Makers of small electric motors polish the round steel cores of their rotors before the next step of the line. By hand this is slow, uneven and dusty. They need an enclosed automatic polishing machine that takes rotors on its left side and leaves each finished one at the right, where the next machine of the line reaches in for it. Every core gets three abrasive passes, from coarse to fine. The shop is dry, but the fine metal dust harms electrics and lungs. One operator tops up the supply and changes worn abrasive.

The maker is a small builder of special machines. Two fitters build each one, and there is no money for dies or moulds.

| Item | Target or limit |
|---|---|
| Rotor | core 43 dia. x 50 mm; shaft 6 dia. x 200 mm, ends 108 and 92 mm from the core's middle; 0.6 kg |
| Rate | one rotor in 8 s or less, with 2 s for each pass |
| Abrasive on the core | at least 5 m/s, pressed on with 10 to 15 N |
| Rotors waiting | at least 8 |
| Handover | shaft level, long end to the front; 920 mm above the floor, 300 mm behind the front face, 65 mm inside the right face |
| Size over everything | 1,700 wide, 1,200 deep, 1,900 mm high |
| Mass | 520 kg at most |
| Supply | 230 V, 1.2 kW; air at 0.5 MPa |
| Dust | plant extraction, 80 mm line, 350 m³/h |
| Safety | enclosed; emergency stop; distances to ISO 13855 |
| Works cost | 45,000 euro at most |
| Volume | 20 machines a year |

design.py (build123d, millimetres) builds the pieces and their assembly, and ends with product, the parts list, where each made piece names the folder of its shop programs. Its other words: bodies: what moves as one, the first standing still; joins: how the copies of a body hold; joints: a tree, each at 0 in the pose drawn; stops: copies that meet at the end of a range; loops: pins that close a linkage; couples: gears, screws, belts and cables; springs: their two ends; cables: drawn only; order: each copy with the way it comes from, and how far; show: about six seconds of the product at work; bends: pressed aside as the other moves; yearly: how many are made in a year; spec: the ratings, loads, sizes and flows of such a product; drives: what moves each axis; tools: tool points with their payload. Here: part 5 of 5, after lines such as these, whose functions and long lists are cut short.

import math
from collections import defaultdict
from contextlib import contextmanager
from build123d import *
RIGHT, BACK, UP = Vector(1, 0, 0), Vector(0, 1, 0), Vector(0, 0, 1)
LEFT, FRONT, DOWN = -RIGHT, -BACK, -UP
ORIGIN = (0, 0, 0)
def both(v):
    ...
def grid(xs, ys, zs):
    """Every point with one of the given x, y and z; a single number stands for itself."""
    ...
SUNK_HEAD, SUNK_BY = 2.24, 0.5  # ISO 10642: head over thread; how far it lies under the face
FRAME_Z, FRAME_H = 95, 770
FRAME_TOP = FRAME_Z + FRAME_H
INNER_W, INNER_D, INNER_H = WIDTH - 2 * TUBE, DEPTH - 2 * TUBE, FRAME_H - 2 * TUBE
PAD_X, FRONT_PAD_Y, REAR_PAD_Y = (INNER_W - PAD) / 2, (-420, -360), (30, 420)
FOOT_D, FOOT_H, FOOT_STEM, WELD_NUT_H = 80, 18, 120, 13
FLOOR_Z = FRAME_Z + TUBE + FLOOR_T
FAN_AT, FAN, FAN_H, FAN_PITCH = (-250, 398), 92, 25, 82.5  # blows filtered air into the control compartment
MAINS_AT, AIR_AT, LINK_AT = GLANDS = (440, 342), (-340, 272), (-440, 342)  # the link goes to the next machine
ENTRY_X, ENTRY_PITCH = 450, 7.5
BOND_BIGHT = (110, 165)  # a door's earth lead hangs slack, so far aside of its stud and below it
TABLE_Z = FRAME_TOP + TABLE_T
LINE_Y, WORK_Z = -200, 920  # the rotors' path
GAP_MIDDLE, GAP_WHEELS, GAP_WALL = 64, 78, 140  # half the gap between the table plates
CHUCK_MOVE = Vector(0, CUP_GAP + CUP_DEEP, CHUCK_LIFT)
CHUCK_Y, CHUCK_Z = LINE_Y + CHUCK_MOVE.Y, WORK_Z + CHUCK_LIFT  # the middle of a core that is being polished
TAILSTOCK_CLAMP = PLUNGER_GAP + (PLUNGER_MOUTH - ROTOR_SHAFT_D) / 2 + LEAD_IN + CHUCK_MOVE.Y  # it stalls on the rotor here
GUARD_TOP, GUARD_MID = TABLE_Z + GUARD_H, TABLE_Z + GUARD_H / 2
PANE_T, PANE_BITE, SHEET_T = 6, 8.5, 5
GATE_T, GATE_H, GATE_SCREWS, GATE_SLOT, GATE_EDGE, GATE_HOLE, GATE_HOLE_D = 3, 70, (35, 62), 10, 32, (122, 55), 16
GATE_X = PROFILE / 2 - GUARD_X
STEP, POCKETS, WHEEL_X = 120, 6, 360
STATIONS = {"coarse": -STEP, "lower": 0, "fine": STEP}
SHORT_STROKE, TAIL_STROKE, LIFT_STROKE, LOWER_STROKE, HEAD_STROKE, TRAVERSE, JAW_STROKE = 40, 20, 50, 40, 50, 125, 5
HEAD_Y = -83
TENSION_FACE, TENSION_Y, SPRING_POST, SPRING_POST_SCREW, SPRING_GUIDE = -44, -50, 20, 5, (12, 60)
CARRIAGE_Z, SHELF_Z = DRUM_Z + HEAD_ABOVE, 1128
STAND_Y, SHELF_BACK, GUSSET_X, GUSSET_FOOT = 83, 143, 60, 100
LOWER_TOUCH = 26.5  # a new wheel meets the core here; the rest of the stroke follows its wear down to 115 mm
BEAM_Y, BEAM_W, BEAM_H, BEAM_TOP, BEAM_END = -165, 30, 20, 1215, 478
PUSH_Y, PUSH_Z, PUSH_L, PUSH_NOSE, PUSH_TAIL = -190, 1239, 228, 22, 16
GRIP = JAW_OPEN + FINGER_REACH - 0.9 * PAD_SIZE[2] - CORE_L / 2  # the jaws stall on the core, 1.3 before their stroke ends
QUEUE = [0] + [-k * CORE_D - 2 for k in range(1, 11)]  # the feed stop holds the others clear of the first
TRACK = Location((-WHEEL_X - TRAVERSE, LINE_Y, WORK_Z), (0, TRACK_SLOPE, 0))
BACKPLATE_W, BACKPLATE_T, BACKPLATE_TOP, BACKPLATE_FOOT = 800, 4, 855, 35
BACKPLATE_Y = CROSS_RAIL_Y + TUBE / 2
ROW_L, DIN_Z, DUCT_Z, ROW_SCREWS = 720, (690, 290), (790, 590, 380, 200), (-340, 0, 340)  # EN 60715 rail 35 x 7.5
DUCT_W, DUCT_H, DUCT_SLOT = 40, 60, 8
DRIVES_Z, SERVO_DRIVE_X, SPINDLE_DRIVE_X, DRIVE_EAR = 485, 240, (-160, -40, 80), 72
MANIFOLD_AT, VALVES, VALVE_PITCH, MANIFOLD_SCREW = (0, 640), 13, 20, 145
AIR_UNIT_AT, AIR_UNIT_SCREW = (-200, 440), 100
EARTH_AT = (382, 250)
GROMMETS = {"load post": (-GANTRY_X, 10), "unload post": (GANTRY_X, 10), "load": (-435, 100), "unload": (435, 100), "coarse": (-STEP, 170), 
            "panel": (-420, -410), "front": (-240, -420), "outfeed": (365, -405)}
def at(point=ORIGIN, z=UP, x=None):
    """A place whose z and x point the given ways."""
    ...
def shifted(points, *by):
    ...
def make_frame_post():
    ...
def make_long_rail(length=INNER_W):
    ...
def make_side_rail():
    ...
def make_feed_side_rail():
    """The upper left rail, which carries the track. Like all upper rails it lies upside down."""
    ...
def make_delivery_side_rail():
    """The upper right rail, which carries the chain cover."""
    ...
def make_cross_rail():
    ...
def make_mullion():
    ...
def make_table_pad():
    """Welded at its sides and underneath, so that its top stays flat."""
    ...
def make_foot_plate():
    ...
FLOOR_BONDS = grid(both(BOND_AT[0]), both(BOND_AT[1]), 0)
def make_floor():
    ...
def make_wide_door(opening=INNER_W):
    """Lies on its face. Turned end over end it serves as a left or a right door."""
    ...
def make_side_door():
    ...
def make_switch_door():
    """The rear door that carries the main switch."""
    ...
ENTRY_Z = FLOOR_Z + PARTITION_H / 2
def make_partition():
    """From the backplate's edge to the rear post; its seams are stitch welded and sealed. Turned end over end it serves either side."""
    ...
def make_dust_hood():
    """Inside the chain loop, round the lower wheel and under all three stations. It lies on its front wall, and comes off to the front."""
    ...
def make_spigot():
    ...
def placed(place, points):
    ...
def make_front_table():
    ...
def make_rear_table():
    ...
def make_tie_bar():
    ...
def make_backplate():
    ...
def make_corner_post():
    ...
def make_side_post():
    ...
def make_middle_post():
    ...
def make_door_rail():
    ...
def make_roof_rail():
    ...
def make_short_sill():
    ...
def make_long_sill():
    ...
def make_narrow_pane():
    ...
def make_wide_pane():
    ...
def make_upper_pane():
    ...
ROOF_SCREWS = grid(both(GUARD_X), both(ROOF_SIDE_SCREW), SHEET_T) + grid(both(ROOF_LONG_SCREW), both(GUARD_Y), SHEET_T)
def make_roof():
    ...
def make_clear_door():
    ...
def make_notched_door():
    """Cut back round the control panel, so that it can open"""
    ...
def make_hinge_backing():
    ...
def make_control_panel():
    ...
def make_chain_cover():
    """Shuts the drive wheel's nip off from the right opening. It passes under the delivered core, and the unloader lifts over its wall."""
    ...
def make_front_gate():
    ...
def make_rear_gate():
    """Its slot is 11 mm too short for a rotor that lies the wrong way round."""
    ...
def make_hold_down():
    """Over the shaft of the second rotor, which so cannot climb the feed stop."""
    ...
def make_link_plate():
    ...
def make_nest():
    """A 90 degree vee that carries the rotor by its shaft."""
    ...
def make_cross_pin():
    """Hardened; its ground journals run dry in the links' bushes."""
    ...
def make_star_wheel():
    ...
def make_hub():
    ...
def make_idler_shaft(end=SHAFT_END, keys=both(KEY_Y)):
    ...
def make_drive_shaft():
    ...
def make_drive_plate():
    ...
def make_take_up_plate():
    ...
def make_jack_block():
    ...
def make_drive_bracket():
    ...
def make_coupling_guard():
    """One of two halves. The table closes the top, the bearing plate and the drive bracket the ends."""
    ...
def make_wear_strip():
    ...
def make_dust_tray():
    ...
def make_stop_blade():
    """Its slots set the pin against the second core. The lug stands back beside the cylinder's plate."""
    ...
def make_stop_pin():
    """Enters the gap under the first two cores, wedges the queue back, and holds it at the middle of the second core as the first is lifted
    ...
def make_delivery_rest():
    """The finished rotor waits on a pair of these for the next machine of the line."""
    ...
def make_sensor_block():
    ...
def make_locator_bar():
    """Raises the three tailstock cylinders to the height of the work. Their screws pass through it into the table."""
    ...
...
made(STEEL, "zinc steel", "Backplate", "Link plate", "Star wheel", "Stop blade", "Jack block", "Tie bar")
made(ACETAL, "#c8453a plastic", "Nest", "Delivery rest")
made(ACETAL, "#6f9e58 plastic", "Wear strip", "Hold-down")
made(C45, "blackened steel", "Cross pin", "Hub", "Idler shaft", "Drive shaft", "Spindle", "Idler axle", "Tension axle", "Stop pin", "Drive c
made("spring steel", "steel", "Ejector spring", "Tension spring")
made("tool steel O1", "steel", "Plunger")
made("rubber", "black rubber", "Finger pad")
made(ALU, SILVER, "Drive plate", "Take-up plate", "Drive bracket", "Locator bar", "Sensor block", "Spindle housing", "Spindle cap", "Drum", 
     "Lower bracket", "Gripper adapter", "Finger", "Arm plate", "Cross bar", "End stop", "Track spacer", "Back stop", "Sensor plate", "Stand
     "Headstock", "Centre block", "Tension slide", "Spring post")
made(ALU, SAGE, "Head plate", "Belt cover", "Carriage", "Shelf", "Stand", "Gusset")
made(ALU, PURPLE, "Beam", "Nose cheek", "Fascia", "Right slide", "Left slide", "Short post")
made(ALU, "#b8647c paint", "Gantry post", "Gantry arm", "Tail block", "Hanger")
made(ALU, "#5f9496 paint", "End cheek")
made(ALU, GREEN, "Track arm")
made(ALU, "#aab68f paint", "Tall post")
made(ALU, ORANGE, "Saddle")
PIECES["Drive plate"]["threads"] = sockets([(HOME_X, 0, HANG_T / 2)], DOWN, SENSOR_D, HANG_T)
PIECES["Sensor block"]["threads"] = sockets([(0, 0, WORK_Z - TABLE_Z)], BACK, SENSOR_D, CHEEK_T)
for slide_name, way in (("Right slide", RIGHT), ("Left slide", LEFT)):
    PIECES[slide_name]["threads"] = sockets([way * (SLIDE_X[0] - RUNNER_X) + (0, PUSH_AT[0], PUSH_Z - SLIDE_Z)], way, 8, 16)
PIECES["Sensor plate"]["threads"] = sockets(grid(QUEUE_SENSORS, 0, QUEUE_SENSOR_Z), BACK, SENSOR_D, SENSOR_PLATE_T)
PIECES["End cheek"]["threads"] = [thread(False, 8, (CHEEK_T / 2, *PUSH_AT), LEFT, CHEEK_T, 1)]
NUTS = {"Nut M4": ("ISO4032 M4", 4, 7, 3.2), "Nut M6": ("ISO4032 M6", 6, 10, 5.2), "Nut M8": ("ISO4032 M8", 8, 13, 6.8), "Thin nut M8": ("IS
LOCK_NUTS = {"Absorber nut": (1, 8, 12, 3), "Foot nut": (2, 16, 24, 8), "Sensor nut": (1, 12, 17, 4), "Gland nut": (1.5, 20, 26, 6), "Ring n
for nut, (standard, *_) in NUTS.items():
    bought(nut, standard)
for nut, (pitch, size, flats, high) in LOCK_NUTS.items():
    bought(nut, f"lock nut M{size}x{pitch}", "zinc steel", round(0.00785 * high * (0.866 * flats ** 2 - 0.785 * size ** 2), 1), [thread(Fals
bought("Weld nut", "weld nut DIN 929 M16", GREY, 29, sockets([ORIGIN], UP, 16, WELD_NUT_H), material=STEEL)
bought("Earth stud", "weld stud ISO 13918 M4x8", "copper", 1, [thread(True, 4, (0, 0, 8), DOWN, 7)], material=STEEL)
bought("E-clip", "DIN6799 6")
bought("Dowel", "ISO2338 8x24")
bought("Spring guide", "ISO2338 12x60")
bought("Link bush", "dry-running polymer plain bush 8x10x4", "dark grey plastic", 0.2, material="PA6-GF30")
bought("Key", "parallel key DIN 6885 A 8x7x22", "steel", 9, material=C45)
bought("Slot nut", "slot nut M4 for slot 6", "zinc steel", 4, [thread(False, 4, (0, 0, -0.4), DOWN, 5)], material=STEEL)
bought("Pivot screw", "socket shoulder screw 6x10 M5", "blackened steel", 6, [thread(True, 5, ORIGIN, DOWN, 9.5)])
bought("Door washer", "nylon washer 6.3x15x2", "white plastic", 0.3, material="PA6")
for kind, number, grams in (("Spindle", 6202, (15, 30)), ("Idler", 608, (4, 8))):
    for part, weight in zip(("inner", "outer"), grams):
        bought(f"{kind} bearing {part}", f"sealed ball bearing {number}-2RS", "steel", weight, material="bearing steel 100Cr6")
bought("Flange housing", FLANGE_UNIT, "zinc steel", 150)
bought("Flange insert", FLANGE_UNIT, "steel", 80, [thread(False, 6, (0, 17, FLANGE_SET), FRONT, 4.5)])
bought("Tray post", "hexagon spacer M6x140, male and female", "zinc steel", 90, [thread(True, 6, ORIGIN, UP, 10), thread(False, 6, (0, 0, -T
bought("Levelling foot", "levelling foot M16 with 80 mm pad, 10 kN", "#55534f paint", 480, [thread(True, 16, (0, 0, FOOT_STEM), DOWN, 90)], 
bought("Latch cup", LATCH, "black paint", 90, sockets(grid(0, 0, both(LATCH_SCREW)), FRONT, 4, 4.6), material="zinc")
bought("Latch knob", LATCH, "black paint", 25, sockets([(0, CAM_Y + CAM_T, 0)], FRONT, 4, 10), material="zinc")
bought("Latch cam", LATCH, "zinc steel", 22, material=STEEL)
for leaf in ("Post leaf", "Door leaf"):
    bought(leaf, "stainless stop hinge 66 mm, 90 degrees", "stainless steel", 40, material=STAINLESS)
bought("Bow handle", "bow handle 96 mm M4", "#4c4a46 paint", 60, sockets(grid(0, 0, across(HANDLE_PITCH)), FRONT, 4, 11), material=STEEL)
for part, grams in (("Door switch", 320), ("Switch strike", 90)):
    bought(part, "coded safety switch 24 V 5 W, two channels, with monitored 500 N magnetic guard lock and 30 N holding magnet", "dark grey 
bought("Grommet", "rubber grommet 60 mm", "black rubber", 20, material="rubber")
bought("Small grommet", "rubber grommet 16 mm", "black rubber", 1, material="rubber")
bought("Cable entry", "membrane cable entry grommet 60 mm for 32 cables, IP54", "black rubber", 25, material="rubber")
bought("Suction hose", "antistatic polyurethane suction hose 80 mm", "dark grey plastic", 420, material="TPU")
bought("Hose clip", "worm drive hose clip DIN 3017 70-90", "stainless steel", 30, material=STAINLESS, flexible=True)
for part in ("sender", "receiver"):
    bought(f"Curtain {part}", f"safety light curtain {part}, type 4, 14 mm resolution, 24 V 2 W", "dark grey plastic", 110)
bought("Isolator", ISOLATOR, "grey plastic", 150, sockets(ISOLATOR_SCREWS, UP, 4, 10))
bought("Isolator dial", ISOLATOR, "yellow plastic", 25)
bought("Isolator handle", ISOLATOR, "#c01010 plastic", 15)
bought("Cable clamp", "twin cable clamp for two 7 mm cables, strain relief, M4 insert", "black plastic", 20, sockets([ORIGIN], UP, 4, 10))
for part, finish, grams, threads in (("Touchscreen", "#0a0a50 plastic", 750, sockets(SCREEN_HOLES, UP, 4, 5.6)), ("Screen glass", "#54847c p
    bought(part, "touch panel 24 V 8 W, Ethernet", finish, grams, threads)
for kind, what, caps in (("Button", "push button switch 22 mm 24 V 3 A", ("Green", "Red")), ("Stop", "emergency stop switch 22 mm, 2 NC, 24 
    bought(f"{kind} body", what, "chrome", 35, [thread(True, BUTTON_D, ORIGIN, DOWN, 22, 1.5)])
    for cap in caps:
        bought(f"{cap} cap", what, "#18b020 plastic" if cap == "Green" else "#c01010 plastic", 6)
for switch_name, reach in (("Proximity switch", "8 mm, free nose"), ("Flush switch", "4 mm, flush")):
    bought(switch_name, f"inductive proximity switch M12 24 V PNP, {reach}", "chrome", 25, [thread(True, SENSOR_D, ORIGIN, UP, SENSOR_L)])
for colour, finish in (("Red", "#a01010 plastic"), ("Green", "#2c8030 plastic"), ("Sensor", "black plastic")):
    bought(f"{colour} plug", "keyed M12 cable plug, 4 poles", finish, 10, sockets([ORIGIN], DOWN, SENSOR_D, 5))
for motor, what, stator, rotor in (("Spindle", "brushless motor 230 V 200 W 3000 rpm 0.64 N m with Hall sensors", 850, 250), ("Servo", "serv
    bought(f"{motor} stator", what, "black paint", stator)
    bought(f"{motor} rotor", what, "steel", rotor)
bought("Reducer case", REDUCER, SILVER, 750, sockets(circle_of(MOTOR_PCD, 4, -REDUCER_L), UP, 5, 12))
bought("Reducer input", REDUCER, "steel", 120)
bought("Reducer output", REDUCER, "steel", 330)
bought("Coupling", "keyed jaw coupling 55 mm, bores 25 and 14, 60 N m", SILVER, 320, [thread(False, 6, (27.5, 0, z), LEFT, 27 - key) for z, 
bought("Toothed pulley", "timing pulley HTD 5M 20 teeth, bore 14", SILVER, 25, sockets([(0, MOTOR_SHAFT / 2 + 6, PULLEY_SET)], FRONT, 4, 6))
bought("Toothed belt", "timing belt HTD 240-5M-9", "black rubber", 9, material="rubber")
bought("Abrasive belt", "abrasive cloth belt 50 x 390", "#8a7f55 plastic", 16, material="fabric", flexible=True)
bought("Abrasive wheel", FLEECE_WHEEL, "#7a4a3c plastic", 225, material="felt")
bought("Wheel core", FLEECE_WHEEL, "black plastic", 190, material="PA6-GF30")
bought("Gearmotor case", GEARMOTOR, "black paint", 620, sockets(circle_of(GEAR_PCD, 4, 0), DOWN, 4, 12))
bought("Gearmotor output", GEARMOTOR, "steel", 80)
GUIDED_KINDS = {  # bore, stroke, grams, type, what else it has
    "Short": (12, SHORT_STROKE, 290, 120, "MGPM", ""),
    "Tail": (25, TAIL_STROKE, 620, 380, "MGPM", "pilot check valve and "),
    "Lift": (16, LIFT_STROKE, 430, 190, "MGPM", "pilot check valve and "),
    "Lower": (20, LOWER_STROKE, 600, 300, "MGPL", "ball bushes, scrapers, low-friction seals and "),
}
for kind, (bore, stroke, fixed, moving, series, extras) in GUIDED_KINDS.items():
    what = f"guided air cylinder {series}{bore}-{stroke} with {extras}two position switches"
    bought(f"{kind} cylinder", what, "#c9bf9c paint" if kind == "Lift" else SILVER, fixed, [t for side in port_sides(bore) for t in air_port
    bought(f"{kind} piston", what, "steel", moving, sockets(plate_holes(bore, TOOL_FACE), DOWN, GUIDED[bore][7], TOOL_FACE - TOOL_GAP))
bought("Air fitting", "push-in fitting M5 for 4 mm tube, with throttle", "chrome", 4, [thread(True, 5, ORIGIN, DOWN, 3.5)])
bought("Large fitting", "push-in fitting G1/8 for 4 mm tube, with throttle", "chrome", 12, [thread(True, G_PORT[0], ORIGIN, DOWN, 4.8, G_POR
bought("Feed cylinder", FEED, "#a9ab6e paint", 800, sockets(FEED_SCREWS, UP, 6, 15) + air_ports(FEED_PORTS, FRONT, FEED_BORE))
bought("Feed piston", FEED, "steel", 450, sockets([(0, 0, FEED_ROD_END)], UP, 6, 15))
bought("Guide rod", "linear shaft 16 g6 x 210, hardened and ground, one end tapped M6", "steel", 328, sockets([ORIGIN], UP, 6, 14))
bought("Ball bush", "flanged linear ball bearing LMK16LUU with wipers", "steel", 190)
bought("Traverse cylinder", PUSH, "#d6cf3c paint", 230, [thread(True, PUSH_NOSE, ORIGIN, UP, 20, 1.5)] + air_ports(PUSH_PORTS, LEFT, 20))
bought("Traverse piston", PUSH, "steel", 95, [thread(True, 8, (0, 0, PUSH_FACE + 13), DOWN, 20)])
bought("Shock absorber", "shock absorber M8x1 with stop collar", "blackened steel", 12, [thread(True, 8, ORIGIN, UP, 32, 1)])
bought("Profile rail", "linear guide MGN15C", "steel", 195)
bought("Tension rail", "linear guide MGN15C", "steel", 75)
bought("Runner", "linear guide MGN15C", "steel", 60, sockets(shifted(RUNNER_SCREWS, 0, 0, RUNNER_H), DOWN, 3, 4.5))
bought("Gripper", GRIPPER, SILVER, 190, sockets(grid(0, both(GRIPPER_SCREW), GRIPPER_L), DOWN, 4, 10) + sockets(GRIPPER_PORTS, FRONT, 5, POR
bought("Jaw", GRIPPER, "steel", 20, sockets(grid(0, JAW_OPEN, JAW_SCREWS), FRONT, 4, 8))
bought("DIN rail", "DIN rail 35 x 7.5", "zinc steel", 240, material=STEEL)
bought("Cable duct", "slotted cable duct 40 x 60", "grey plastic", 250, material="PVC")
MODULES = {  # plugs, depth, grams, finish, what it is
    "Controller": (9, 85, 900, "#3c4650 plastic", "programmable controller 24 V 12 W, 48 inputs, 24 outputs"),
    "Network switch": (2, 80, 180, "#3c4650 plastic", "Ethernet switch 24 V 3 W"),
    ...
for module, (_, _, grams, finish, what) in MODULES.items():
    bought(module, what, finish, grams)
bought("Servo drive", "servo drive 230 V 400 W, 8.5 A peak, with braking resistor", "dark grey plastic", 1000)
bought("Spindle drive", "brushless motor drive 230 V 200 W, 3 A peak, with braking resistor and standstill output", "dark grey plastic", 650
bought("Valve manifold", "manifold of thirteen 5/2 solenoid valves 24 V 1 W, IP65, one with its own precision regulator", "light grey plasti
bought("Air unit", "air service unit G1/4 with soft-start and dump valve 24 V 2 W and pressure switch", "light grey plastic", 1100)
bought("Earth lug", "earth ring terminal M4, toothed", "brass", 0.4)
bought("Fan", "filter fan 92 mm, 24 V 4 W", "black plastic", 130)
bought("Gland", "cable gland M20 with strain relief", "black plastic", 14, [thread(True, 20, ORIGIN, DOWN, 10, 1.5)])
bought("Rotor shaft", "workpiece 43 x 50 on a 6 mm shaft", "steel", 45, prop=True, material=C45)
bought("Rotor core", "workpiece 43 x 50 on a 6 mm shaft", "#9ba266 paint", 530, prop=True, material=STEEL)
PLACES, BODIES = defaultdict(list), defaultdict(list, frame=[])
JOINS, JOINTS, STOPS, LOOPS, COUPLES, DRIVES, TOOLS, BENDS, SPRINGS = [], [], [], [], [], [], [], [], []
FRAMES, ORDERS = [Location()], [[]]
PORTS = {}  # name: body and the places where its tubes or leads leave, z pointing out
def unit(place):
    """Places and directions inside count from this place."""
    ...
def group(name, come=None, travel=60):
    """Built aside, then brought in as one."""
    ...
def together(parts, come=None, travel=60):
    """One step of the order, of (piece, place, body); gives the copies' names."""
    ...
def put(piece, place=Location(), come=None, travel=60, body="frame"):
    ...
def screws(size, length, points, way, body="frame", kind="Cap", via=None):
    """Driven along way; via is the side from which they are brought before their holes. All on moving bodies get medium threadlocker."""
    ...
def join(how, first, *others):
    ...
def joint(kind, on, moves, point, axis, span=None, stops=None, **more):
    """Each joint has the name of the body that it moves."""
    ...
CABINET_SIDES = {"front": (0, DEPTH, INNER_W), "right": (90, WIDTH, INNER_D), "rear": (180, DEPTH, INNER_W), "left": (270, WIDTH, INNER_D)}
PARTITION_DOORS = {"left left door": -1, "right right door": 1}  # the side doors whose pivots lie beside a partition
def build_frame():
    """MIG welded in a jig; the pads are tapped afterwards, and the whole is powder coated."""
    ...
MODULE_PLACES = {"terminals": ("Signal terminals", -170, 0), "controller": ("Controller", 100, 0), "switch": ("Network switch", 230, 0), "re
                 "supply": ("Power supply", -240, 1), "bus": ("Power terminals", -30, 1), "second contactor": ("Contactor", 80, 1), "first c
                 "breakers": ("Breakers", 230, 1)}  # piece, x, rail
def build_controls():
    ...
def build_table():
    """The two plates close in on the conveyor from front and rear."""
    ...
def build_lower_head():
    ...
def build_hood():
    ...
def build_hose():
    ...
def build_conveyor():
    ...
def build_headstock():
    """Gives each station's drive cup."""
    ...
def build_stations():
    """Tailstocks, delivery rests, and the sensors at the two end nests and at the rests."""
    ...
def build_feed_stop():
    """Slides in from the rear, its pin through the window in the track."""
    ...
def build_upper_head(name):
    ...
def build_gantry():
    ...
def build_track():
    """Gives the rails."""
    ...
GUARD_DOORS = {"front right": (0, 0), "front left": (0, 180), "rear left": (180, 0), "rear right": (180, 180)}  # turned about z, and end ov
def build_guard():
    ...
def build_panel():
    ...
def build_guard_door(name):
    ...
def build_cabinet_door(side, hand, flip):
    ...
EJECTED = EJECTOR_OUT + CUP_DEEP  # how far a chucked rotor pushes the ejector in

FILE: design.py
def lay_rotors(rails, nests, cups):
    """The queue on the track, and a rotor in each upper nest but the last. The two that the grippers take next lie loose, and three go between the cups."""
    lying = [(TRACK * Pos(x, 0, 0), "frame", rails) for x in QUEUE]
    lying += [(Pos(k * STEP - WHEEL_X, LINE_Y, WORK_Z), "upper run", nests[k]) for k in range(2 * WHEEL_X // STEP)]
    moved = {0: "next", len(lying) - 1: "finished"} | {len(QUEUE) + (x + WHEEL_X) // STEP: name for name, x in STATIONS.items()}
    for k, (place, body, supports) in enumerate(lying):
        name = moved.get(k)
        shaft, core = together([(piece, place * at(z=BACK), f"{name} rotor" if name else body) for piece in ("Rotor shaft", "Rotor core")], UP, 25)
        BENDS.extend([f"Abrasive belt-{n}", core] for n, head in enumerate(("coarse", "fine"), 1) if name == head)
        if name in STATIONS:
            joint("turn-slide", body, f"{name} rotor", place.position, CHUCK_MOVE.normalized(), {"slide": (0, CHUCK_MOVE.length)}, about=FRONT, lifts_off=True, after={f"{name} ejector": EJECTED})
            STOPS.extend({"joint": f"{name} rotor.slide", "at": end, "between": [shaft, other]} for end, other in ((0, supports[0]), (CHUCK_MOVE.length, cups[name])))
        elif name:
            joint("turn-slide", body, f"{name} rotor", (place.position.X + TRAVERSE / 2, LINE_Y, 0), UP, {"slide": (0, LIFT_STROKE), "turn": (0, CARRY)}, about=BACK, loose=True)
        else:
            join("rests", shaft, *supports)


CARRY = 2 * math.degrees(math.atan2(TRAVERSE / 2, WORK_Z))

build_frame()
build_controls()
for cabinet_side in CABINET_SIDES:
    build_cabinet_door(cabinet_side, "right", 0)
    build_cabinet_door(cabinet_side, "left", 180)
with group("deck", UP, 400):  # built on trestles, and lifted on by four eye bolts
    NESTS = build_conveyor()
    build_lower_head()
    build_table()
    build_hood()
    build_stations()
    CUPS = build_headstock()
    for station in ("coarse", "fine"):
        with unit(Pos(STATIONS[station], HEAD_Y, 0)):
            build_upper_head(station)
    build_gantry()
screws(10, 30, grid(both(PAD_X), FRONT_PAD_Y + REAR_PAD_Y, TABLE_Z - SUNK_BY), DOWN, kind="Countersunk")
build_hose()
TRACK_RAILS = build_track()
build_feed_stop()
lay_rotors(TRACK_RAILS, NESTS, CUPS)
build_guard()
build_panel()
for door_name in GUARD_DOORS:
    build_guard_door(door_name)
put("Roof", Pos(0, 0, GUARD_TOP), UP)
screws(4, 12, shifted(ROOF_SCREWS, 0, 0, GUARD_TOP), DOWN, kind="Button")


# ================================================================ cables and air tubes
CABLES = []
TAKEN = defaultdict(int)  # how many places of a grommet, terminal row or lane are in use
POWER, FEEDBACK, SIGNAL, TUBING = (6, "orange rubber"), (5, "green rubber"), (3.5, "grey rubber"), (4, "#7fa6c4 plastic")
LINK, MAINS, WIRE, EARTH, HOSE = (7, "grey rubber"), (7, "black rubber"), (5, "black rubber"), (3.5, "#9ac13a rubber"), (8, "#7fa6c4 plastic")
TRUNK_Y, LANE_Y, LANE_Z, LOW_LANE_Z = 265, 170, 725, 560  # the looms before the partitions, under the table and under the dust tray
X, Y, Z = range(3)


def take(what):
    TAKEN[what] += 1
    return TAKEN[what] - 1


def spread(what, pitch):
    """The next place in a bundle of four by four."""
    return [pitch * (v - 1.5) for v in divmod(take(what) % 16, 4)]


def run(start, *moves):
    """The corners of a way from start; each move is (axis, coordinate)."""
    corners = [list(start)]
    for axis, value in moves:
        corners.append(corners[-1][:axis] + [value] + corners[-1][axis + 1:])
    return [Vector(*c) for c in corners]


def bent(corners, d, body="frame"):
    """Points along the corners with their bends; a jog too short for two bends is run out as a slant."""
    r, kept = 3.4 * d, corners[:2]
    for k, corner in enumerate(corners[2:], 3):
        if (corner - kept[-1]).length > 2 * r or k == len(corners):
            kept.append(corner)
        elif k == len(corners) - 1:
            kept[-1] = corner
    ways_ = [(b - a).normalized() for a, b in zip(kept, kept[1:])]
    points = [[body, kept[0], ways_[0]]]
    for corner, before, after in zip(kept[1:], ways_, ways_[1:]):
        if before.dot(after) < 0.9999:
            points += [[body, corner - before * r, before], [body, corner + after * r, after]]
    return points + [[body, kept[-1], ways_[-1]]]


def cable(kind, corners, moving=()):
    CABLES.append({"d": kind[0], "finish": kind[1], "through": [*moving, *bent(corners, kind[0])]})


UNITS = {name: (x, DIN_Z[row], MODULE_H, MODULES[piece][0]) for name, (piece, x, row) in MODULE_PLACES.items()}
UNITS |= {f"{name} drive": (x, DRIVES_Z, DRIVE_H, 3) for name, x in zip(("coarse", "lower", "fine", "chain"), (*SPINDLE_DRIVE_X, SERVO_DRIVE_X))}
ABOVE, BELOW = 1, -1


def terminal(name, side):
    """From the next free place on a unit into the duct beside it. A plug takes two leads."""
    x, z, high, count = UNITS[name]
    duct = min((v for v in DUCT_Z if (v - z) * side > 0), key=lambda v: abs(v - z))
    tier, plug = divmod(take((name, side)), count)
    return run((x + ways(count)[plug], BACKPLATE_Y + BACKPLATE_T + WAY_Z + 5 * tier, z + side * high / 2), (Z, duct + side * 4 * (take(duct) % 4)))


def wire(kind, source, target):
    """On the backplate, along one duct or round the ducts' ends."""
    a, b = terminal(*source), terminal(*target)
    if abs(a[1].Z - b[1].Z) < DUCT_W:
        return cable(kind, run(a[0], (Z, (a[1].Z + b[1].Z) / 2), (X, b[0].X), (Z, b[0].Z)))
    cable(kind, run(a[0], (Z, a[1].Z), (X, math.copysign(ROW_L / 2 + 20 + 5 * (take("ends") % 3), a[0].X)), (Z, b[1].Z), (X, b[0].X), (Z, b[0].Z)))


def to_unit(corners, name, side=ABOVE):
    """Goes on from the lane, through the nearer partition's cable entry, to a unit."""
    plug, duct = terminal(name, side)
    x = math.copysign(ENTRY_X, corners[-1].X)
    hole = ENTRY_HOLES[take(("entry", x))]
    return corners[:-1] + run(corners[-1], (X, x + hole.X), (Y, TRUNK_Y), (Z, ENTRY_Z + hole.Y), (Y, duct.Y), (Z, duct.Z), (X, duct.X), (Z, plug.Z))


def to_valve(corners):
    """Goes on from the lane to the next port of the manifold."""
    outlet = placed(at((MANIFOLD_AT[0], BACKPLATE_Y, MANIFOLD_AT[1]), FRONT), VALVE_PORTS)[take("valve")]
    return corners[:-1] + run(corners[-1], (X, outlet.X), (Y, outlet.Y), (Z, outlet.Z))


def to_lane(corners):
    dy, dz = spread("lane", 7)
    if corners[-1].Y < LINE_Y - GAP_WALL:
        return corners[:-1] + run(corners[-1], (Z, LOW_LANE_Z + dz), (Y, LANE_Y + dy), (Z, LANE_Z + dz))
    return corners[:-1] + run(corners[-1], (Z, LANE_Z + dz), (Y, LANE_Y + dy))


def in_grommet(name):
    return [v + dv for v, dv in zip(GROMMETS[name], spread(name, 9))]


def leads(name, kinds):
    """Each tube or lead of a port: its number, its kind and where it starts."""
    return [(k, kind, place.position) for k, (kind, place) in enumerate(zip(kinds, PORTS[name][1]))]


def connect(kind, corners, target="terminals", moving=()):
    cable(kind, to_valve(to_lane(corners)) if kind is TUBING else to_unit(to_lane(corners), target), moving)


def free_loop(name, kind, corners, grommet, rise, target="terminals"):
    """From a moving body through the air and down a grommet."""
    connect(kind, [Vector(*in_grommet(grommet), TABLE_Z + rise)], target, bent(corners, kind[0], PORTS[name][0]))


CYLINDER, MOTOR = (TUBING, TUBING, SIGNAL), (POWER, FEEDBACK)


def wire_backplate():
    (door, poles), (plug, duct) = PORTS["isolator"], terminal("breakers", ABOVE)
    supply, load = (bent(placed(pole, [ORIGIN, (0, 0, 60)]), MAINS[0], door) for pole in poles)  # they hang in loops by the door's pivot
    cable(MAINS, run((MAINS_AT[0], 425, 420), (Z, 280), (Y, MAINS_AT[1]), (Z, FRAME_Z + 10)), supply)
    cable(MAINS, run((MAINS_AT[0] + 24, 425, 420), (Z, duct.Z), (Y, duct.Y), (X, duct.X), (Z, plug.Z)), load)
    wire(WIRE, ("breakers", BELOW), ("first contactor", BELOW))
    wire(WIRE, ("first contactor", ABOVE), ("second contactor", ABOVE))
    wire(WIRE, ("second contactor", BELOW), ("bus", BELOW))
    wire(WIRE, ("breakers", BELOW), ("supply", BELOW))
    wire(WIRE, ("supply", ABOVE), ("terminals", BELOW))
    for name in ("controller", "controller", "switch", "relay"):  # 24 V, and the sensors' inputs
        wire(WIRE, ("terminals", BELOW), (name, BELOW))
    for name in ("coarse", "fine", "chain", "lower"):
        wire(WIRE, ("bus", ABOVE), (f"{name} drive", BELOW))
    for name in ("fine", "coarse", "lower", "chain"):
        wire(SIGNAL, ("controller", BELOW), (f"{name} drive", ABOVE))
    for name in ("first contactor", "second contactor"):
        wire(SIGNAL, ("relay", BELOW), (name, ABOVE))
    wire(SIGNAL, ("relay", BELOW), ("controller", BELOW))
    wire(FEEDBACK, ("controller", ABOVE), ("switch", ABOVE))


def wire_earth():
    """The supply's earth core goes to the backplate's screw; from there leads go to the terminals and the frame, and from the frame to both table plates and each door."""
    screw, floor = Vector(EARTH_AT[0], BACKPLATE_Y + BACKPLATE_T + 5, EARTH_AT[1]), shifted(FLOOR_BONDS, 0, 0, FLOOR_Z + 5)
    cable(EARTH, run((*MAINS_AT, FLOOR_Z + 26), (Z, screw.Z), (X, screw.X), (Y, screw.Y)))
    plug, duct = terminal("bus", BELOW)
    cable(EARTH, run(plug, (Z, duct.Z), (X, screw.X), (Z, screw.Z), (Y, screw.Y)))
    cable(EARTH, run(floor[-1], (Z, screw.Z), (X, screw.X), (Y, screw.Y)))
    for point in floor[2:]:
        cable(EARTH, run(point, (Z, FRAME_TOP - 5)))
    for door in (f"{side} {hand} door" for side in CABINET_SIDES for hand in ("left", "right")):
        stud = PORTS[door][1][0]
        start, bend = placed(stud, [ORIGIN, (0, 0, 35)])
        if door in PARTITION_DOORS:
            end = PORTS[f"{door} bond"][1][0].position
            cable(EARTH, [end + DOWN * 60, end], bent([start, start + DOWN * 100], EARTH[0], door))
        else:
            end = min(floor, key=lambda p: (p - start).length)
            bight = (stud * Pos(-BOND_BIGHT[0], 0, 50)).position + DOWN * BOND_BIGHT[1]
            cable(EARTH, [end + UP * 40, end], bent([start, bend, bend + DOWN * 40], EARTH[0], door) + [["frame", bight, DOWN]])


def wire_cabinet():
    y, (x, z), top = BACKPLATE_Y - AIR_PORT_Z, AIR_UNIT_AT, MANIFOLD_AT[1]
    cable(HOSE, run((*AIR_AT, FRAME_Z + 10), (Z, z), (X, x - AIR_UNIT_END)))
    cable(HOSE, run((x + AIR_UNIT_END, y, z), (X, 0), (Z, top - 38)))
    cable(SIGNAL, to_unit(run((x + 66, y, z + 20), (Z, z + 80)), "relay", BELOW))  # dump valve and pressure switch
    cable(WIRE, to_unit(run((MANIFOLD_END, y, top), (X, 2 * MANIFOLD_END)), "controller"))  # the valves' coils
    fan, link = run((FAN_AT[0] - FAN / 2, FAN_AT[1], FLOOR_Z + FAN_H / 2), (X, -400)), run((*LINK_AT, FRAME_Z + 10), (Z, FLOOR_Z))
    for kind, corners in ((SIGNAL, fan), (LINK, link)):
        plug, duct = terminal("terminals", BELOW)
        cable(kind, corners[:-1] + run(corners[-1], (Z, duct.Z), (Y, duct.Y), (X, duct.X), (Z, plug.Z)))
    for k, kind, start in leads("lower feed", CYLINDER):
        connect(kind, run(start, (X, start.X - 20 - 6 * k), (Y, 40)))
    for _, kind, start in leads("lower motor", MOTOR):
        fixed = run((start.X, 100, start.Z + LOWER_STROKE), (Y, LANE_Y + 50), (X, -STEP))
        cable(kind, to_unit(fixed, "lower drive"), bent(run(start, (Y, start.Y + 15)), kind[0], "lower feed"))
    for k, kind, start in leads("chain motor", MOTOR):
        cable(kind, to_unit(run(start, (Y, TRUNK_Y), (Z, LANE_Z - 10 * k)), "chain drive"))
    for _, kind, start in leads("home", [SIGNAL]):
        connect(kind, run(start, (Y, -40)))


def wire_table():
    for name, x in zip(("coarse", "fine"), both(STEP)):
        for k, kind, start in leads(f"{name} feed", CYLINDER):
            gx, gy = in_grommet(name)
            down = [(Y, start.Y + 14 + 7 * k), (Z, SHELF_Z + 34 + 6 * k)] if k else []
            connect(kind, run(start, *down, (Y, HEAD_Y + SHELF_BACK + 15 + 6 * k), (Z, TABLE_Z + 40 + 6 * k))[:-1] + run((gx, HEAD_Y + SHELF_BACK + 15 + 6 * k, TABLE_Z + 40 + 6 * k), (Y, gy)))
        for k, kind, start in leads(f"{name} motor", MOTOR):
            free_loop(f"{name} motor", kind, run(start, (Y, start.Y + 30 - 8 * k), (X, x + 122 + 8 * k), (Y, 30)), name, 40, f"{name} drive")
    for name in ("load", "unload"):
        for k, kind, start in leads(f"{name} traverse", CYLINDER):
            gx, gy = in_grommet(f"{name} post")
            high = PUSH_Z + 42 + 5 * k
            connect(kind, run(start, (Z, high), (X, gx)) + [Vector(gx, gy, high)])
        for axis, rise in (("lift", 90), ("fingers", 40)):
            for _, kind, start in leads(f"{name} {axis}", CYLINDER):
                free_loop(f"{name} {axis}", kind, run(start, (Y, BEAM_Y + 45)), name, rise)
        for _, kind, start in leads(f"{name} nest", [SIGNAL]):
            gx, gy = in_grommet(f"{name} post")
            connect(kind, run(start, (Y, gy), (X, gx)))
    for k, kind, start in leads("feed stop", CYLINDER):
        gx, gy = in_grommet("load")
        connect(kind, run(start, (X, -394 + 4 * k), (Y, gy), (X, gx)))
    for _, kind, start in leads("delivery", [SIGNAL]):
        gx, gy = in_grommet("unload")
        connect(kind, run(start, (Y, gy), (X, gx)))
    for n, (name, front, rear) in enumerate(zip(STATIONS, ("front", "front", "outfeed"), ("coarse", "fine", "fine"))):
        for k, kind, start in leads(f"{name} tailstock", CYLINDER):
            gx, gy = in_grommet(front)
            high = CHUCK_Z + 52 + 5 * (n % 2)
            connect(kind, run(start, (Z, high)) + [Vector(gx, gy, high)])
        for _, kind, start in leads(f"{name} work", [WIRE]):
            gx, gy = in_grommet(rear)
            connect(kind, run(start, (Y, gy), (X, gx)))
    for k, name in enumerate(("queue full", "queue low")):
        for _, kind, start in leads(name, [SIGNAL]):
            gx, gy = in_grommet("load")
            connect(kind, run(start, (Y, LINE_Y + GATE_HOLE[0]), (Z, TABLE_Z + GATE_HOLE[1] + 2 - 4 * k), (X, GATE_X + 22), (Y, gy), (X, gx)))


def wire_guard():
    ends = [("screen", 0, SIGNAL, "controller"), ("screen", 1, FEEDBACK, "switch")] + [("buttons", k, SIGNAL, target) for k, target in enumerate(("controller", "relay", "controller", "relay"))]  # start, reset, stop, emergency stop
    for n, (name, k, kind, target) in enumerate(ends):
        gx, gy = in_grommet("panel")
        connect(kind, run(PORTS[name][1][k].position, (Y, gy), (X, -INNER_W / 2 - 2 - 6 * (n // 3)), (Z, TABLE_Z + 40), (X, gx)), target)
    for name in GUARD_DOORS:
        for _, kind, start in leads(f"{name} switch", [SIGNAL]):
            gx, gy = in_grommet({"front left": "front", "front right": "outfeed", "rear left": "coarse", "rear right": "fine"}[name])
            connect(kind, run(start, (Y, math.copysign(abs(start.Y) - 14, start.Y)), (Z, TABLE_Z + 25), (X, gx), (Y, gy)), "relay")
    for name, grommet in (("load sender", "panel"), ("load receiver", "load"), ("unload sender", "outfeed"), ("unload receiver", "unload")):
        for _, kind, start in leads(name, [SIGNAL]):
            gx, gy = in_grommet(grommet)
            connect(kind, run(start, (Y, gy), (Z, TABLE_Z + 50), (X, gx)), "relay")
    wire(SIGNAL, ("relay", BELOW), ("terminals", BELOW))  # the next machine's two muting signals for the right curtain


wire_backplate()
wire_earth()
wire_cabinet()
wire_table()
wire_guard()


def copies(name, piece):
    return [place * piece for place in PLACES[name]]


if __name__ == "__main__":
    assembly = Compound(children=[
        *copies("Frame post", make_frame_post()),  # Frame post
        *copies("Long rail", make_long_rail()),  # Long rail
        *copies("Side rail", make_side_rail()),  # Side rail
        *copies("Feed side rail", make_feed_side_rail()),  # Feed side rail
        *copies("Delivery side rail", make_delivery_side_rail()),  # Delivery side rail
        *copies("Cross rail", make_cross_rail()),  # Cross rail
        *copies("Mullion", make_mullion()),  # Mullion
        *copies("Table pad", make_table_pad()),  # Table pad
        *copies("Floor", make_floor()),  # Floor
        *copies("Foot plate", make_foot_plate()),  # Foot plate
        *copies("Front table", make_front_table()),  # Front table
        *copies("Rear table", make_rear_table()),  # Rear table
        *copies("Wide door", make_wide_door()),  # Wide door
        *copies("Side door", make_side_door()),  # Side door
        *copies("Switch door", make_switch_door()),  # Switch door
        *copies("Partition", make_partition()),  # Partition
        *copies("Dust hood", make_dust_hood()),  # Dust hood
        *copies("Spigot", make_spigot()),  # Spigot
        *copies("Chain cover", make_chain_cover()),  # Chain cover
        *copies("Front gate", make_front_gate()),  # Front gate
        *copies("Rear gate", make_rear_gate()),  # Rear gate
        *copies("Hold-down", make_hold_down()),  # Hold-down
        *copies("Tan door", make_wide_door()),  # Tan door
        *copies("Corner post", make_corner_post()),  # Corner post
        *copies("Side post", make_side_post()),  # Side post
        *copies("Middle post", make_middle_post()),  # Middle post
        *copies("Door rail", make_door_rail()),  # Door rail
        *copies("Roof rail", make_roof_rail()),  # Roof rail
        *copies("Short sill", make_short_sill()),  # Short sill
        *copies("Long sill", make_long_sill()),  # Long sill
        *copies("Narrow pane", make_narrow_pane()),  # Narrow pane
        *copies("Wide pane", make_wide_pane()),  # Wide pane
        *copies("Upper pane", make_upper_pane()),  # Upper pane

        *copies("Clear door", make_clear_door()),  # Clear door
        *copies("Notched door", make_notched_door()),  # Notched door
        *copies("Roof", make_roof()),  # Roof
        *copies("Control panel", make_control_panel()),  # Control panel
        *copies("Hinge backing", make_hinge_backing()),  # Hinge backing
        *copies("Dust tray", make_dust_tray()),  # Dust tray
        *copies("Coupling guard", make_coupling_guard()),  # Coupling guard
        *copies("Drum flange", make_drum_flange()),  # Drum flange
        *copies("Front track rail", make_front_track_rail()),  # Front track rail
        *copies("Rear track rail", make_rear_track_rail()),  # Rear track rail
        *copies("Backplate", make_backplate()),  # Backplate
        *copies("Link plate", make_link_plate()),  # Link plate
        *copies("Star wheel", make_star_wheel()),  # Star wheel
        *copies("Stop blade", make_stop_blade()),  # Stop blade
        *copies("Jack block", make_jack_block()),  # Jack block
        *copies("Nest", make_nest()),  # Nest
        *copies("Delivery rest", make_delivery_rest()),  # Delivery rest
        *copies("Wear strip", make_wear_strip()),  # Wear strip
        *copies("Cross pin", make_cross_pin()),  # Cross pin
        *copies("Hub", make_hub()),  # Hub
        *copies("Idler shaft", make_idler_shaft()),  # Idler shaft
        *copies("Drive shaft", make_drive_shaft()),  # Drive shaft
        *copies("Spindle", make_spindle()),  # Spindle
        *copies("Idler axle", make_idler_axle()),  # Idler axle
        *copies("Stop pin", make_stop_pin()),  # Stop pin
        *copies("Plunger", make_plunger()),  # Plunger
        *copies("Centre block", make_centre_block()),  # Centre block
        *copies("Headstock", make_headstock()),  # Headstock
        *copies("Drive cup", make_drive_cup()),  # Drive cup
        *copies("Ejector", make_ejector()),  # Ejector
        *copies("Ejector spring", make_ejector_spring()),  # Ejector spring
        *copies("Tension slide", make_tension_slide()),  # Tension slide
        *copies("Tension axle", make_tension_axle()),  # Tension axle
        *copies("Spring post", make_spring_post()),  # Spring post
        *copies("Tension spring", make_tension_spring()),  # Tension spring
        *copies("Tie bar", make_tie_bar()),  # Tie bar
        *copies("Finger pad", make_finger_pad()),  # Finger pad
        *copies("Drive plate", make_drive_plate()),  # Drive plate
        *copies("Take-up plate", make_take_up_plate()),  # Take-up plate
        *copies("Drive bracket", make_drive_bracket()),  # Drive bracket
        *copies("Locator bar", make_locator_bar()),  # Locator bar
        *copies("Sensor block", make_sensor_block()),  # Sensor block
        *copies("Spindle housing", make_spindle_housing()),  # Spindle housing
        *copies("Spindle cap", make_spindle_cap()),  # Spindle cap
        *copies("Drum", make_drum()),  # Drum
        *copies("Idler roller", make_idler_roller()),  # Idler roller
        *copies("Lower plate", make_lower_plate()),  # Lower plate
        *copies("Lower arm", make_lower_arm()),  # Lower arm
        *copies("Lower bracket", make_lower_bracket()),  # Lower bracket
        *copies("Gripper adapter", make_gripper_adapter()),  # Gripper adapter
        *copies("Finger", make_finger()),  # Finger
        *copies("Arm plate", make_arm_plate()),  # Arm plate
        *copies("Cross bar", make_cross_bar()),  # Cross bar
        *copies("End stop", make_end_stop()),  # End stop
        *copies("Track spacer", make_track_spacer()),  # Track spacer
        *copies("Back stop", make_back_stop()),  # Back stop
        *copies("Sensor plate", make_sensor_plate()),  # Sensor plate
        *copies("Stand foot", make_stand_foot()),  # Stand foot
        *copies("Head plate", make_head_plate()),  # Head plate
        *copies("Belt cover", make_belt_cover()),  # Belt cover
        *copies("Carriage", make_carriage()),  # Carriage
        *copies("Shelf", make_shelf()),  # Shelf
        *copies("Stand", make_stand()),  # Stand
        *copies("Gusset", make_gusset()),  # Gusset
        *copies("Beam", make_beam()),  # Beam
        *copies("Nose cheek", make_nose_cheek()),  # Nose cheek
        *copies("Fascia", make_fascia()),  # Fascia
        *copies("Right slide", make_right_slide()),  # Right slide
        *copies("Left slide", make_left_slide()),  # Left slide
        *copies("Short post", make_short_post()),  # Short post
        *copies("Gantry post", make_gantry_post()),  # Gantry post
        *copies("Gantry arm", make_gantry_arm()),  # Gantry arm
        *copies("Tail block", make_tail_block()),  # Tail block
        *copies("Hanger", make_hanger()),  # Hanger
        *copies("End cheek", make_end_cheek()),  # End cheek
        *copies("Track arm", make_track_arm()),  # Track arm
        *copies("Tall post", make_tall_post()),  # Tall post
        *copies("Saddle", make_saddle()),  # Saddle
        *copies("Nut M4", make_nut(*NUTS["Nut M4"][1:])),  # Nut M4
        *copies("Nut M6", make_nut(*NUTS["Nut M6"][1:])),  # Nut M6
        *copies("Nut M8", make_nut(*NUTS["Nut M8"][1:])),  # Nut M8
        *copies("Thin nut M8", make_nut(*NUTS["Thin nut M8"][1:])),  # Thin nut M8
        *copies("Absorber nut", make_nut(*LOCK_NUTS["Absorber nut"][1:])),  # Absorber nut
        *copies("Foot nut", make_nut(*LOCK_NUTS["Foot nut"][1:])),  # Foot nut
        *copies("Sensor nut", make_nut(*LOCK_NUTS["Sensor nut"][1:])),  # Sensor nut
        *copies("Gland nut", make_nut(*LOCK_NUTS["Gland nut"][1:])),  # Gland nut
        *copies("Ring nut", make_nut(*LOCK_NUTS["Ring nut"][1:])),  # Ring nut
        *copies("Weld nut", make_nut(16, 24, WELD_NUT_H)),  # Weld nut
        *copies("Earth stud", make_earth_stud()),  # Earth stud
        *copies("E-clip", make_e_clip()),  # E-clip
        *copies("Dowel", make_dowel()),  # Dowel
        *copies("Spring guide", make_dowel(*SPRING_GUIDE)),  # Spring guide
        *copies("Link bush", make_link_bush()),  # Link bush
        *copies("Key", make_key()),  # Key
        *copies("Slot nut", make_slot_nut()),  # Slot nut
        *copies("Pivot screw", make_pivot_screw()),  # Pivot screw
        *copies("Door washer", make_door_washer()),  # Door washer
        *copies("Spindle bearing inner", make_spindle_bearing_inner()),  # Spindle bearing inner
        *copies("Spindle bearing outer", make_spindle_bearing_outer()),  # Spindle bearing outer
        *copies("Idler bearing inner", make_idler_bearing_inner()),  # Idler bearing inner
        *copies("Idler bearing outer", make_idler_bearing_outer()),  # Idler bearing outer
        *copies("Flange housing", make_flange_housing()),  # Flange housing
        *copies("Flange insert", make_flange_insert()),  # Flange insert
        *copies("Tray post", make_tray_post()),  # Tray post
        *copies("Levelling foot", make_levelling_foot()),  # Levelling foot
        *copies("Latch cup", make_latch_cup()),  # Latch cup
        *copies("Latch knob", make_latch_knob()),  # Latch knob
        *copies("Latch cam", make_latch_cam()),  # Latch cam
        *copies("Post leaf", make_post_leaf()),  # Post leaf
        *copies("Door leaf", make_door_leaf()),  # Door leaf
        *copies("Bow handle", make_bow_handle()),  # Bow handle
        *copies("Door switch", make_door_switch()),  # Door switch
        *copies("Switch strike", make_switch_strike()),  # Switch strike
        *copies("Grommet", make_grommet()),  # Grommet
        *copies("Small grommet", make_small_grommet()),  # Small grommet
        *copies("Cable entry", make_cable_entry()),  # Cable entry
        *copies("Suction hose", make_suction_hose()),  # Suction hose
        *copies("Hose clip", make_hose_clip()),  # Hose clip
        *copies("Curtain sender", make_light_curtain()),  # Curtain sender
        *copies("Curtain receiver", make_light_curtain()),  # Curtain receiver
        *copies("Isolator", make_isolator()),  # Isolator
        *copies("Isolator dial", make_isolator_dial()),  # Isolator dial
        *copies("Isolator handle", make_isolator_handle()),  # Isolator handle
        *copies("Cable clamp", make_cable_clamp()),  # Cable clamp
        *copies("Touchscreen", make_touchscreen()),  # Touchscreen
        *copies("Screen glass", make_screen_glass()),  # Screen glass
        *copies("Button body", make_button_body()),  # Button body
        *copies("Green cap", make_button_cap()),  # Green cap
        *copies("Red cap", make_button_cap()),  # Red cap
        *copies("Stop body", make_button_body()),  # Stop body
        *copies("Mushroom cap", make_mushroom_cap()),  # Mushroom cap
        *copies("Proximity switch", make_proximity_switch()),  # Proximity switch
        *copies("Flush switch", make_proximity_switch()),  # Flush switch
        *copies("Red plug", make_sensor_plug()),  # Red plug
        *copies("Green plug", make_sensor_plug()),  # Green plug
        *copies("Sensor plug", make_sensor_plug()),  # Sensor plug
        *copies("Spindle stator", make_spindle_stator()),  # Spindle stator
        *copies("Spindle rotor", make_spindle_rotor()),  # Spindle rotor
        *copies("Servo stator", make_servo_stator()),  # Servo stator
        *copies("Servo rotor", make_servo_rotor()),  # Servo rotor
        *copies("Reducer case", make_reducer_case()),  # Reducer case
        *copies("Reducer input", make_reducer_input()),  # Reducer input
        *copies("Reducer output", make_reducer_output()),  # Reducer output
        *copies("Coupling", make_coupling()),  # Coupling
        *copies("Toothed pulley", make_toothed_pulley()),  # Toothed pulley
        *copies("Toothed belt", make_toothed_belt()),  # Toothed belt
        *copies("Abrasive belt", make_abrasive_belt()),  # Abrasive belt
        *copies("Abrasive wheel", make_abrasive_wheel()),  # Abrasive wheel
        *copies("Wheel core", make_wheel_core()),  # Wheel core
        *copies("Gearmotor case", make_gearmotor_case()),  # Gearmotor case
        *copies("Gearmotor output", make_gearmotor_output()),  # Gearmotor output
        *copies("Tail cylinder", guided_body(*GUIDED_KINDS["Tail"][:2])),  # Tail cylinder
        *copies("Tail piston", guided_slide(*GUIDED_KINDS["Tail"][:2])),  # Tail piston
        *copies("Short cylinder", guided_body(*GUIDED_KINDS["Short"][:2])),  # Short cylinder
        *copies("Short piston", guided_slide(*GUIDED_KINDS["Short"][:2])),  # Short piston
        *copies("Lift cylinder", guided_body(*GUIDED_KINDS["Lift"][:2])),  # Lift cylinder
        *copies("Lift piston", guided_slide(*GUIDED_KINDS["Lift"][:2])),  # Lift piston
        *copies("Lower cylinder", guided_body(*GUIDED_KINDS["Lower"][:2])),  # Lower cylinder
        *copies("Lower piston", guided_slide(*GUIDED_KINDS["Lower"][:2])),  # Lower piston
        *copies("Air fitting", make_air_fitting()),  # Air fitting
        *copies("Large fitting", make_large_fitting()),  # Large fitting
        *copies("Feed cylinder", make_feed_cylinder()),  # Feed cylinder
        *copies("Feed piston", make_feed_piston()),  # Feed piston
        *copies("Guide rod", make_guide_rod()),  # Guide rod
        *copies("Ball bush", make_ball_bush()),  # Ball bush
        *copies("Traverse cylinder", make_traverse_cylinder()),  # Traverse cylinder
        *copies("Traverse piston", make_traverse_piston()),  # Traverse piston
        *copies("Shock absorber", make_shock_absorber()),  # Shock absorber
        *copies("Profile rail", make_profile_rail()),  # Profile rail
        *copies("Tension rail", make_tension_rail()),  # Tension rail
        *copies("Runner", make_runner()),  # Runner
        *copies("Gripper", make_gripper()),  # Gripper
        *copies("Jaw", make_jaw()),  # Jaw
        *copies("DIN rail", make_din_rail()),  # DIN rail
        *copies("Cable duct", make_cable_duct()),  # Cable duct
        *copies("Controller", rail_module(*MODULES["Controller"][:2])),  # Controller
        *copies("Network switch", rail_module(*MODULES["Network switch"][:2])),  # Network switch
        *copies("Safety relay", rail_module(*MODULES["Safety relay"][:2])),  # Safety relay
        *copies("Signal terminals", rail_module(*MODULES["Signal terminals"][:2])),  # Signal terminals
        *copies("Breakers", rail_module(*MODULES["Breakers"][:2])),  # Breakers
        *copies("Contactor", rail_module(*MODULES["Contactor"][:2])),  # Contactor
        *copies("Power supply", rail_module(*MODULES["Power supply"][:2])),  # Power supply
        *copies("Power terminals", rail_module(*MODULES["Power terminals"][:2])),  # Power terminals
        *copies("Servo drive", motor_drive(3, 130)),  # Servo drive
        *copies("Spindle drive", motor_drive(3, 100)),  # Spindle drive
        *copies("Valve manifold", make_valve_manifold()),  # Valve manifold
        *copies("Air unit", make_air_unit()),  # Air unit
        *copies("Earth lug", make_earth_lug()),  # Earth lug
        *copies("Fan", make_fan()),  # Fan
        *copies("Gland", make_gland()),  # Gland
        *copies("Rotor shaft", make_rotor_shaft()),  # Rotor shaft
        *copies("Rotor core", make_rotor_core()),  # Rotor core
        *copies("Cap screw M4x30", make_cap_screw(4, 30)),  # Cap screw M4x30
        *copies("Button screw M4x6", make_button_screw(4, 6)),  # Button screw M4x6
        *copies("Cap screw M4x6", make_cap_screw(4, 6)),  # Cap screw M4x6
        *copies("Button screw M4x8", make_button_screw(4, 8)),  # Button screw M4x8
        *copies("Cap screw M5x10", make_cap_screw(5, 10)),  # Cap screw M5x10
        *copies("Cap screw M4x8", make_cap_screw(4, 8)),  # Cap screw M4x8
        *copies("Button screw M4x16", make_button_screw(4, 16)),  # Button screw M4x16
        *copies("Set screw M6x6", make_set_screw(6, 6)),  # Set screw M6x6
        *copies("Cap screw M6x16", make_cap_screw(6, 16)),  # Cap screw M6x16
        *copies("Cap screw M3x10", make_cap_screw(3, 10)),  # Cap screw M3x10
        *copies("Cap screw M8x30", make_cap_screw(8, 30)),  # Cap screw M8x30
        *copies("Cap screw M5x25", make_cap_screw(5, 25)),  # Cap screw M5x25
        *copies("Set screw M6x45", make_set_screw(6, 45)),  # Set screw M6x45
        *copies("Cap screw M8x20", make_cap_screw(8, 20)),  # Cap screw M8x20
        *copies("Cap screw M5x16", make_cap_screw(5, 16)),  # Cap screw M5x16
        *copies("Set screw M6x12", make_set_screw(6, 12)),  # Set screw M6x12
        *copies("Cap screw M6x12", make_cap_screw(6, 12)),  # Cap screw M6x12
        *copies("Cap screw M5x40", make_cap_screw(5, 40)),  # Cap screw M5x40
        *copies("Cap screw M5x20", make_cap_screw(5, 20)),  # Cap screw M5x20
        *copies("Cap screw M4x12", make_cap_screw(4, 12)),  # Cap screw M4x12
        *copies("Set screw M4x6", make_set_screw(4, 6)),  # Set screw M4x6
        *copies("Cap screw M4x20", make_cap_screw(4, 20)),  # Cap screw M4x20
        *copies("Set screw M5x12", make_set_screw(5, 12)),  # Set screw M5x12
        *copies("Cap screw M4x14", make_cap_screw(4, 14)),  # Cap screw M4x14
        *copies("Countersunk screw M4x16", make_countersunk_screw(4, 16)),  # Countersunk screw M4x16
        *copies("Countersunk screw M6x25", make_countersunk_screw(6, 25)),  # Countersunk screw M6x25
        *copies("Cap screw M8x40", make_cap_screw(8, 40)),  # Cap screw M8x40
        *copies("Cap screw M6x25", make_cap_screw(6, 25)),  # Cap screw M6x25
        *copies("Cap screw M6x70", make_cap_screw(6, 70)),  # Cap screw M6x70
        *copies("Cap screw M8x80", make_cap_screw(8, 80)),  # Cap screw M8x80
        *copies("Cap screw M4x16", make_cap_screw(4, 16)),  # Cap screw M4x16
        *copies("Cap screw M3x12", make_cap_screw(3, 12)),  # Cap screw M3x12
        *copies("Cap screw M3x16", make_cap_screw(3, 16)),  # Cap screw M3x16
        *copies("Cap screw M6x20", make_cap_screw(6, 20)),  # Cap screw M6x20
        *copies("Set screw M5x6", make_set_screw(5, 6)),  # Set screw M5x6
        *copies("Cap screw M4x35", make_cap_screw(4, 35)),  # Cap screw M4x35
        *copies("Cap screw M8x25", make_cap_screw(8, 25)),  # Cap screw M8x25
        *copies("Cap screw M5x50", make_cap_screw(5, 50)),  # Cap screw M5x50
        *copies("Countersunk screw M10x30", make_countersunk_screw(10, 30)),  # Countersunk screw M10x30
        *copies("Button screw M4x10", make_button_screw(4, 10)),  # Button screw M4x10
        *copies("Button screw M6x16", make_button_screw(6, 16)),  # Button screw M6x16
        *copies("Cap screw M6x30", make_cap_screw(6, 30)),  # Cap screw M6x30
        *copies("Button screw M5x10", make_button_screw(5, 10)),  # Button screw M5x10
        *copies("Button screw M4x12", make_button_screw(4, 12)),  # Button screw M4x12
        *copies("Set screw M4x8", make_set_screw(4, 8)),  # Set screw M4x8
    ])


def hands(traverse, lift, fingers, carried=None):
    """Both grippers in step: the loader goes in as the unloader goes out. carried: the height of the two rotors that they hold."""
    move = {"load traverse": TRAVERSE - traverse, "unload traverse": traverse}
    move |= {f"{name} {axis}": value for name in ("load", "unload") for axis, value in (("lift", lift), ("front finger", fingers), ("rear finger", fingers))}
    if carried is not None:
        move |= {f"{name} rotor.{axis}": value for name in ("next", "finished") for axis, value in (("slide", carried), ("turn", CARRY * traverse / TRAVERSE))}
    return move


def chucks(shut):
    """1: the three rotors are between their cups; 0: they lie in their nests."""
    return {f"{name} {axis}": shut * way for name in STATIONS for axis, way in (("tailstock", TAILSTOCK_CLAMP), ("ejector", EJECTED), ("rotor.slide", CHUCK_MOVE.length))}


def heads(feed, turns):
    """feed: 1 on the work, 0 clear of it. Work and tool turn the same way round, so that their faces run against each other."""
    move = {"coarse feed": feed * HEAD_STROKE, "fine feed": feed * HEAD_STROKE, "lower feed": feed * LOWER_TOUCH}
    return move | {f"{name} {axis}": turns * angle for name in STATIONS for axis, angle in (("spindle", 360), ("work", 36), ("rotor.turn", 36), ("centre", -36))}


ARC_RISE = math.hypot(WORK_Z, TRAVERSE / 2) - WORK_Z

product = {
    "name": "Enclosed rotor polishing machine",
    "yearly": 20,
    "pieces": PIECES,
    "bodies": BODIES,
    "joins": JOINS,
    "joints": JOINTS,
    "stops": STOPS,
    "loops": LOOPS,
    "couples": COUPLES,
    "drives": DRIVES,
    "tools": TOOLS,
    "bends": BENDS,
    "springs": SPRINGS,
    # 230 V, 10 A: gland in the floor, isolator on the rear door, breaker C10, two contactors in series, power terminals, four drives (1 kW).
    # Earth: backplate, frame, table plates and cabinet doors by their own leads; the motors by the fourth core of their cables.
    # 24 V, 10 A: breaker C4, power supply, signal terminals; from there controller, screen, network switch, safety relay, guard locks, light curtains,
    # fan and sensors (3.7 A), and through the safety relay's contacts the three gearmotors (0.4 A each in work, 2 A peak).
    # Each supply leaves the signal terminals by a fuse: 1 A for each group of sensors, 3.15 A slow for each gearmotor and each other unit.
    # Air, 0.5 MPa: gland in the floor, air unit, manifold; one valve and two 4 mm tubes for each of the thirteen cylinders. The lower feed has 0.15 MPa.
    # After each dump the soft start fills the empty cylinders slowly, to half pressure in 5 s or more.
    # Chain servo: servo drive, by a 4 x 0.75 mm2 cable (2.8 A, 8.5 A peak) and an encoder cable.
    # Coarse, fine and lower spindle motors: a spindle drive each, by a 4 x 0.75 mm2 cable (1.6 A, 3 A peak) and a Hall sensor cable.
    # Work gearmotors: their own drivers, each by a 4 x 0.5 mm2 cable (supply, run, fault) from the signal terminals.
    # Cylinder switches (one lead for each pair), home, nest, delivery and queue sensors: signal terminals, then the controller's inputs.
    # The unloader waits until the delivery rests are empty. "Rotor ready" and "clear" pass to and from the next machine by the third gland.
    # That cable also brings two "taking" signals, which go on to the safety relay: with the unloader in and up, they mute the right curtain for 3 s at most.
    # Start and stop buttons, the spindle drives' standstill, the servo's in-position and alarm: controller inputs. Valve coils and drive commands: its outputs. Screen: network switch.
    # Emergency stop, reset button, four door switches and two light curtains: safety relay. It drops the dump valve and has the drives brake at once;
    # after 0.5 s it drops both contactors, and at standstill it frees the guard locks. Check valves hold heads, lifts and tailstocks, and springs the jaws.
    "cables": CABLES,
    "order": ORDERS[0],
    "show": [
        {"move": chucks(1), "seconds": 0.3},
        {"move": heads(1, 1) | {"load traverse": TRAVERSE}, "seconds": 0.6},
        {"move": heads(1, 19), "seconds": 1.2, "steady": True},
        {"move": heads(0, 20), "seconds": 0.5},
        {"move": chucks(0), "seconds": 0.3},
        {"move": {"chain": 360 / POCKETS}, "seconds": 0.9},
        {"move": hands(0, LIFT_STROKE, 0), "seconds": 0.4},
        {"move": hands(0, LIFT_STROKE, GRIP), "seconds": 0.2},
        {"move": hands(0, 0, GRIP, LIFT_STROKE), "seconds": 0.4},
        {"move": hands(TRAVERSE / 2, 0, GRIP, LIFT_STROKE - ARC_RISE), "seconds": 0.35, "steady": True},
        {"move": hands(TRAVERSE, 0, GRIP, LIFT_STROKE), "seconds": 0.35, "steady": True},
        {"move": hands(TRAVERSE, LIFT_STROKE, GRIP, 0), "seconds": 0.4},
        {"move": hands(TRAVERSE, LIFT_STROKE, 0) | {"feed stop": -SHORT_STROKE}, "seconds": 0.3},
        {"move": hands(TRAVERSE, 0, 0), "seconds": 0.4},
    ],
    "spec": {"size": [1505, None, GUARD_TOP + SHEET_T], "grams": 470000, "volts": 230, "watts": 1200},
}
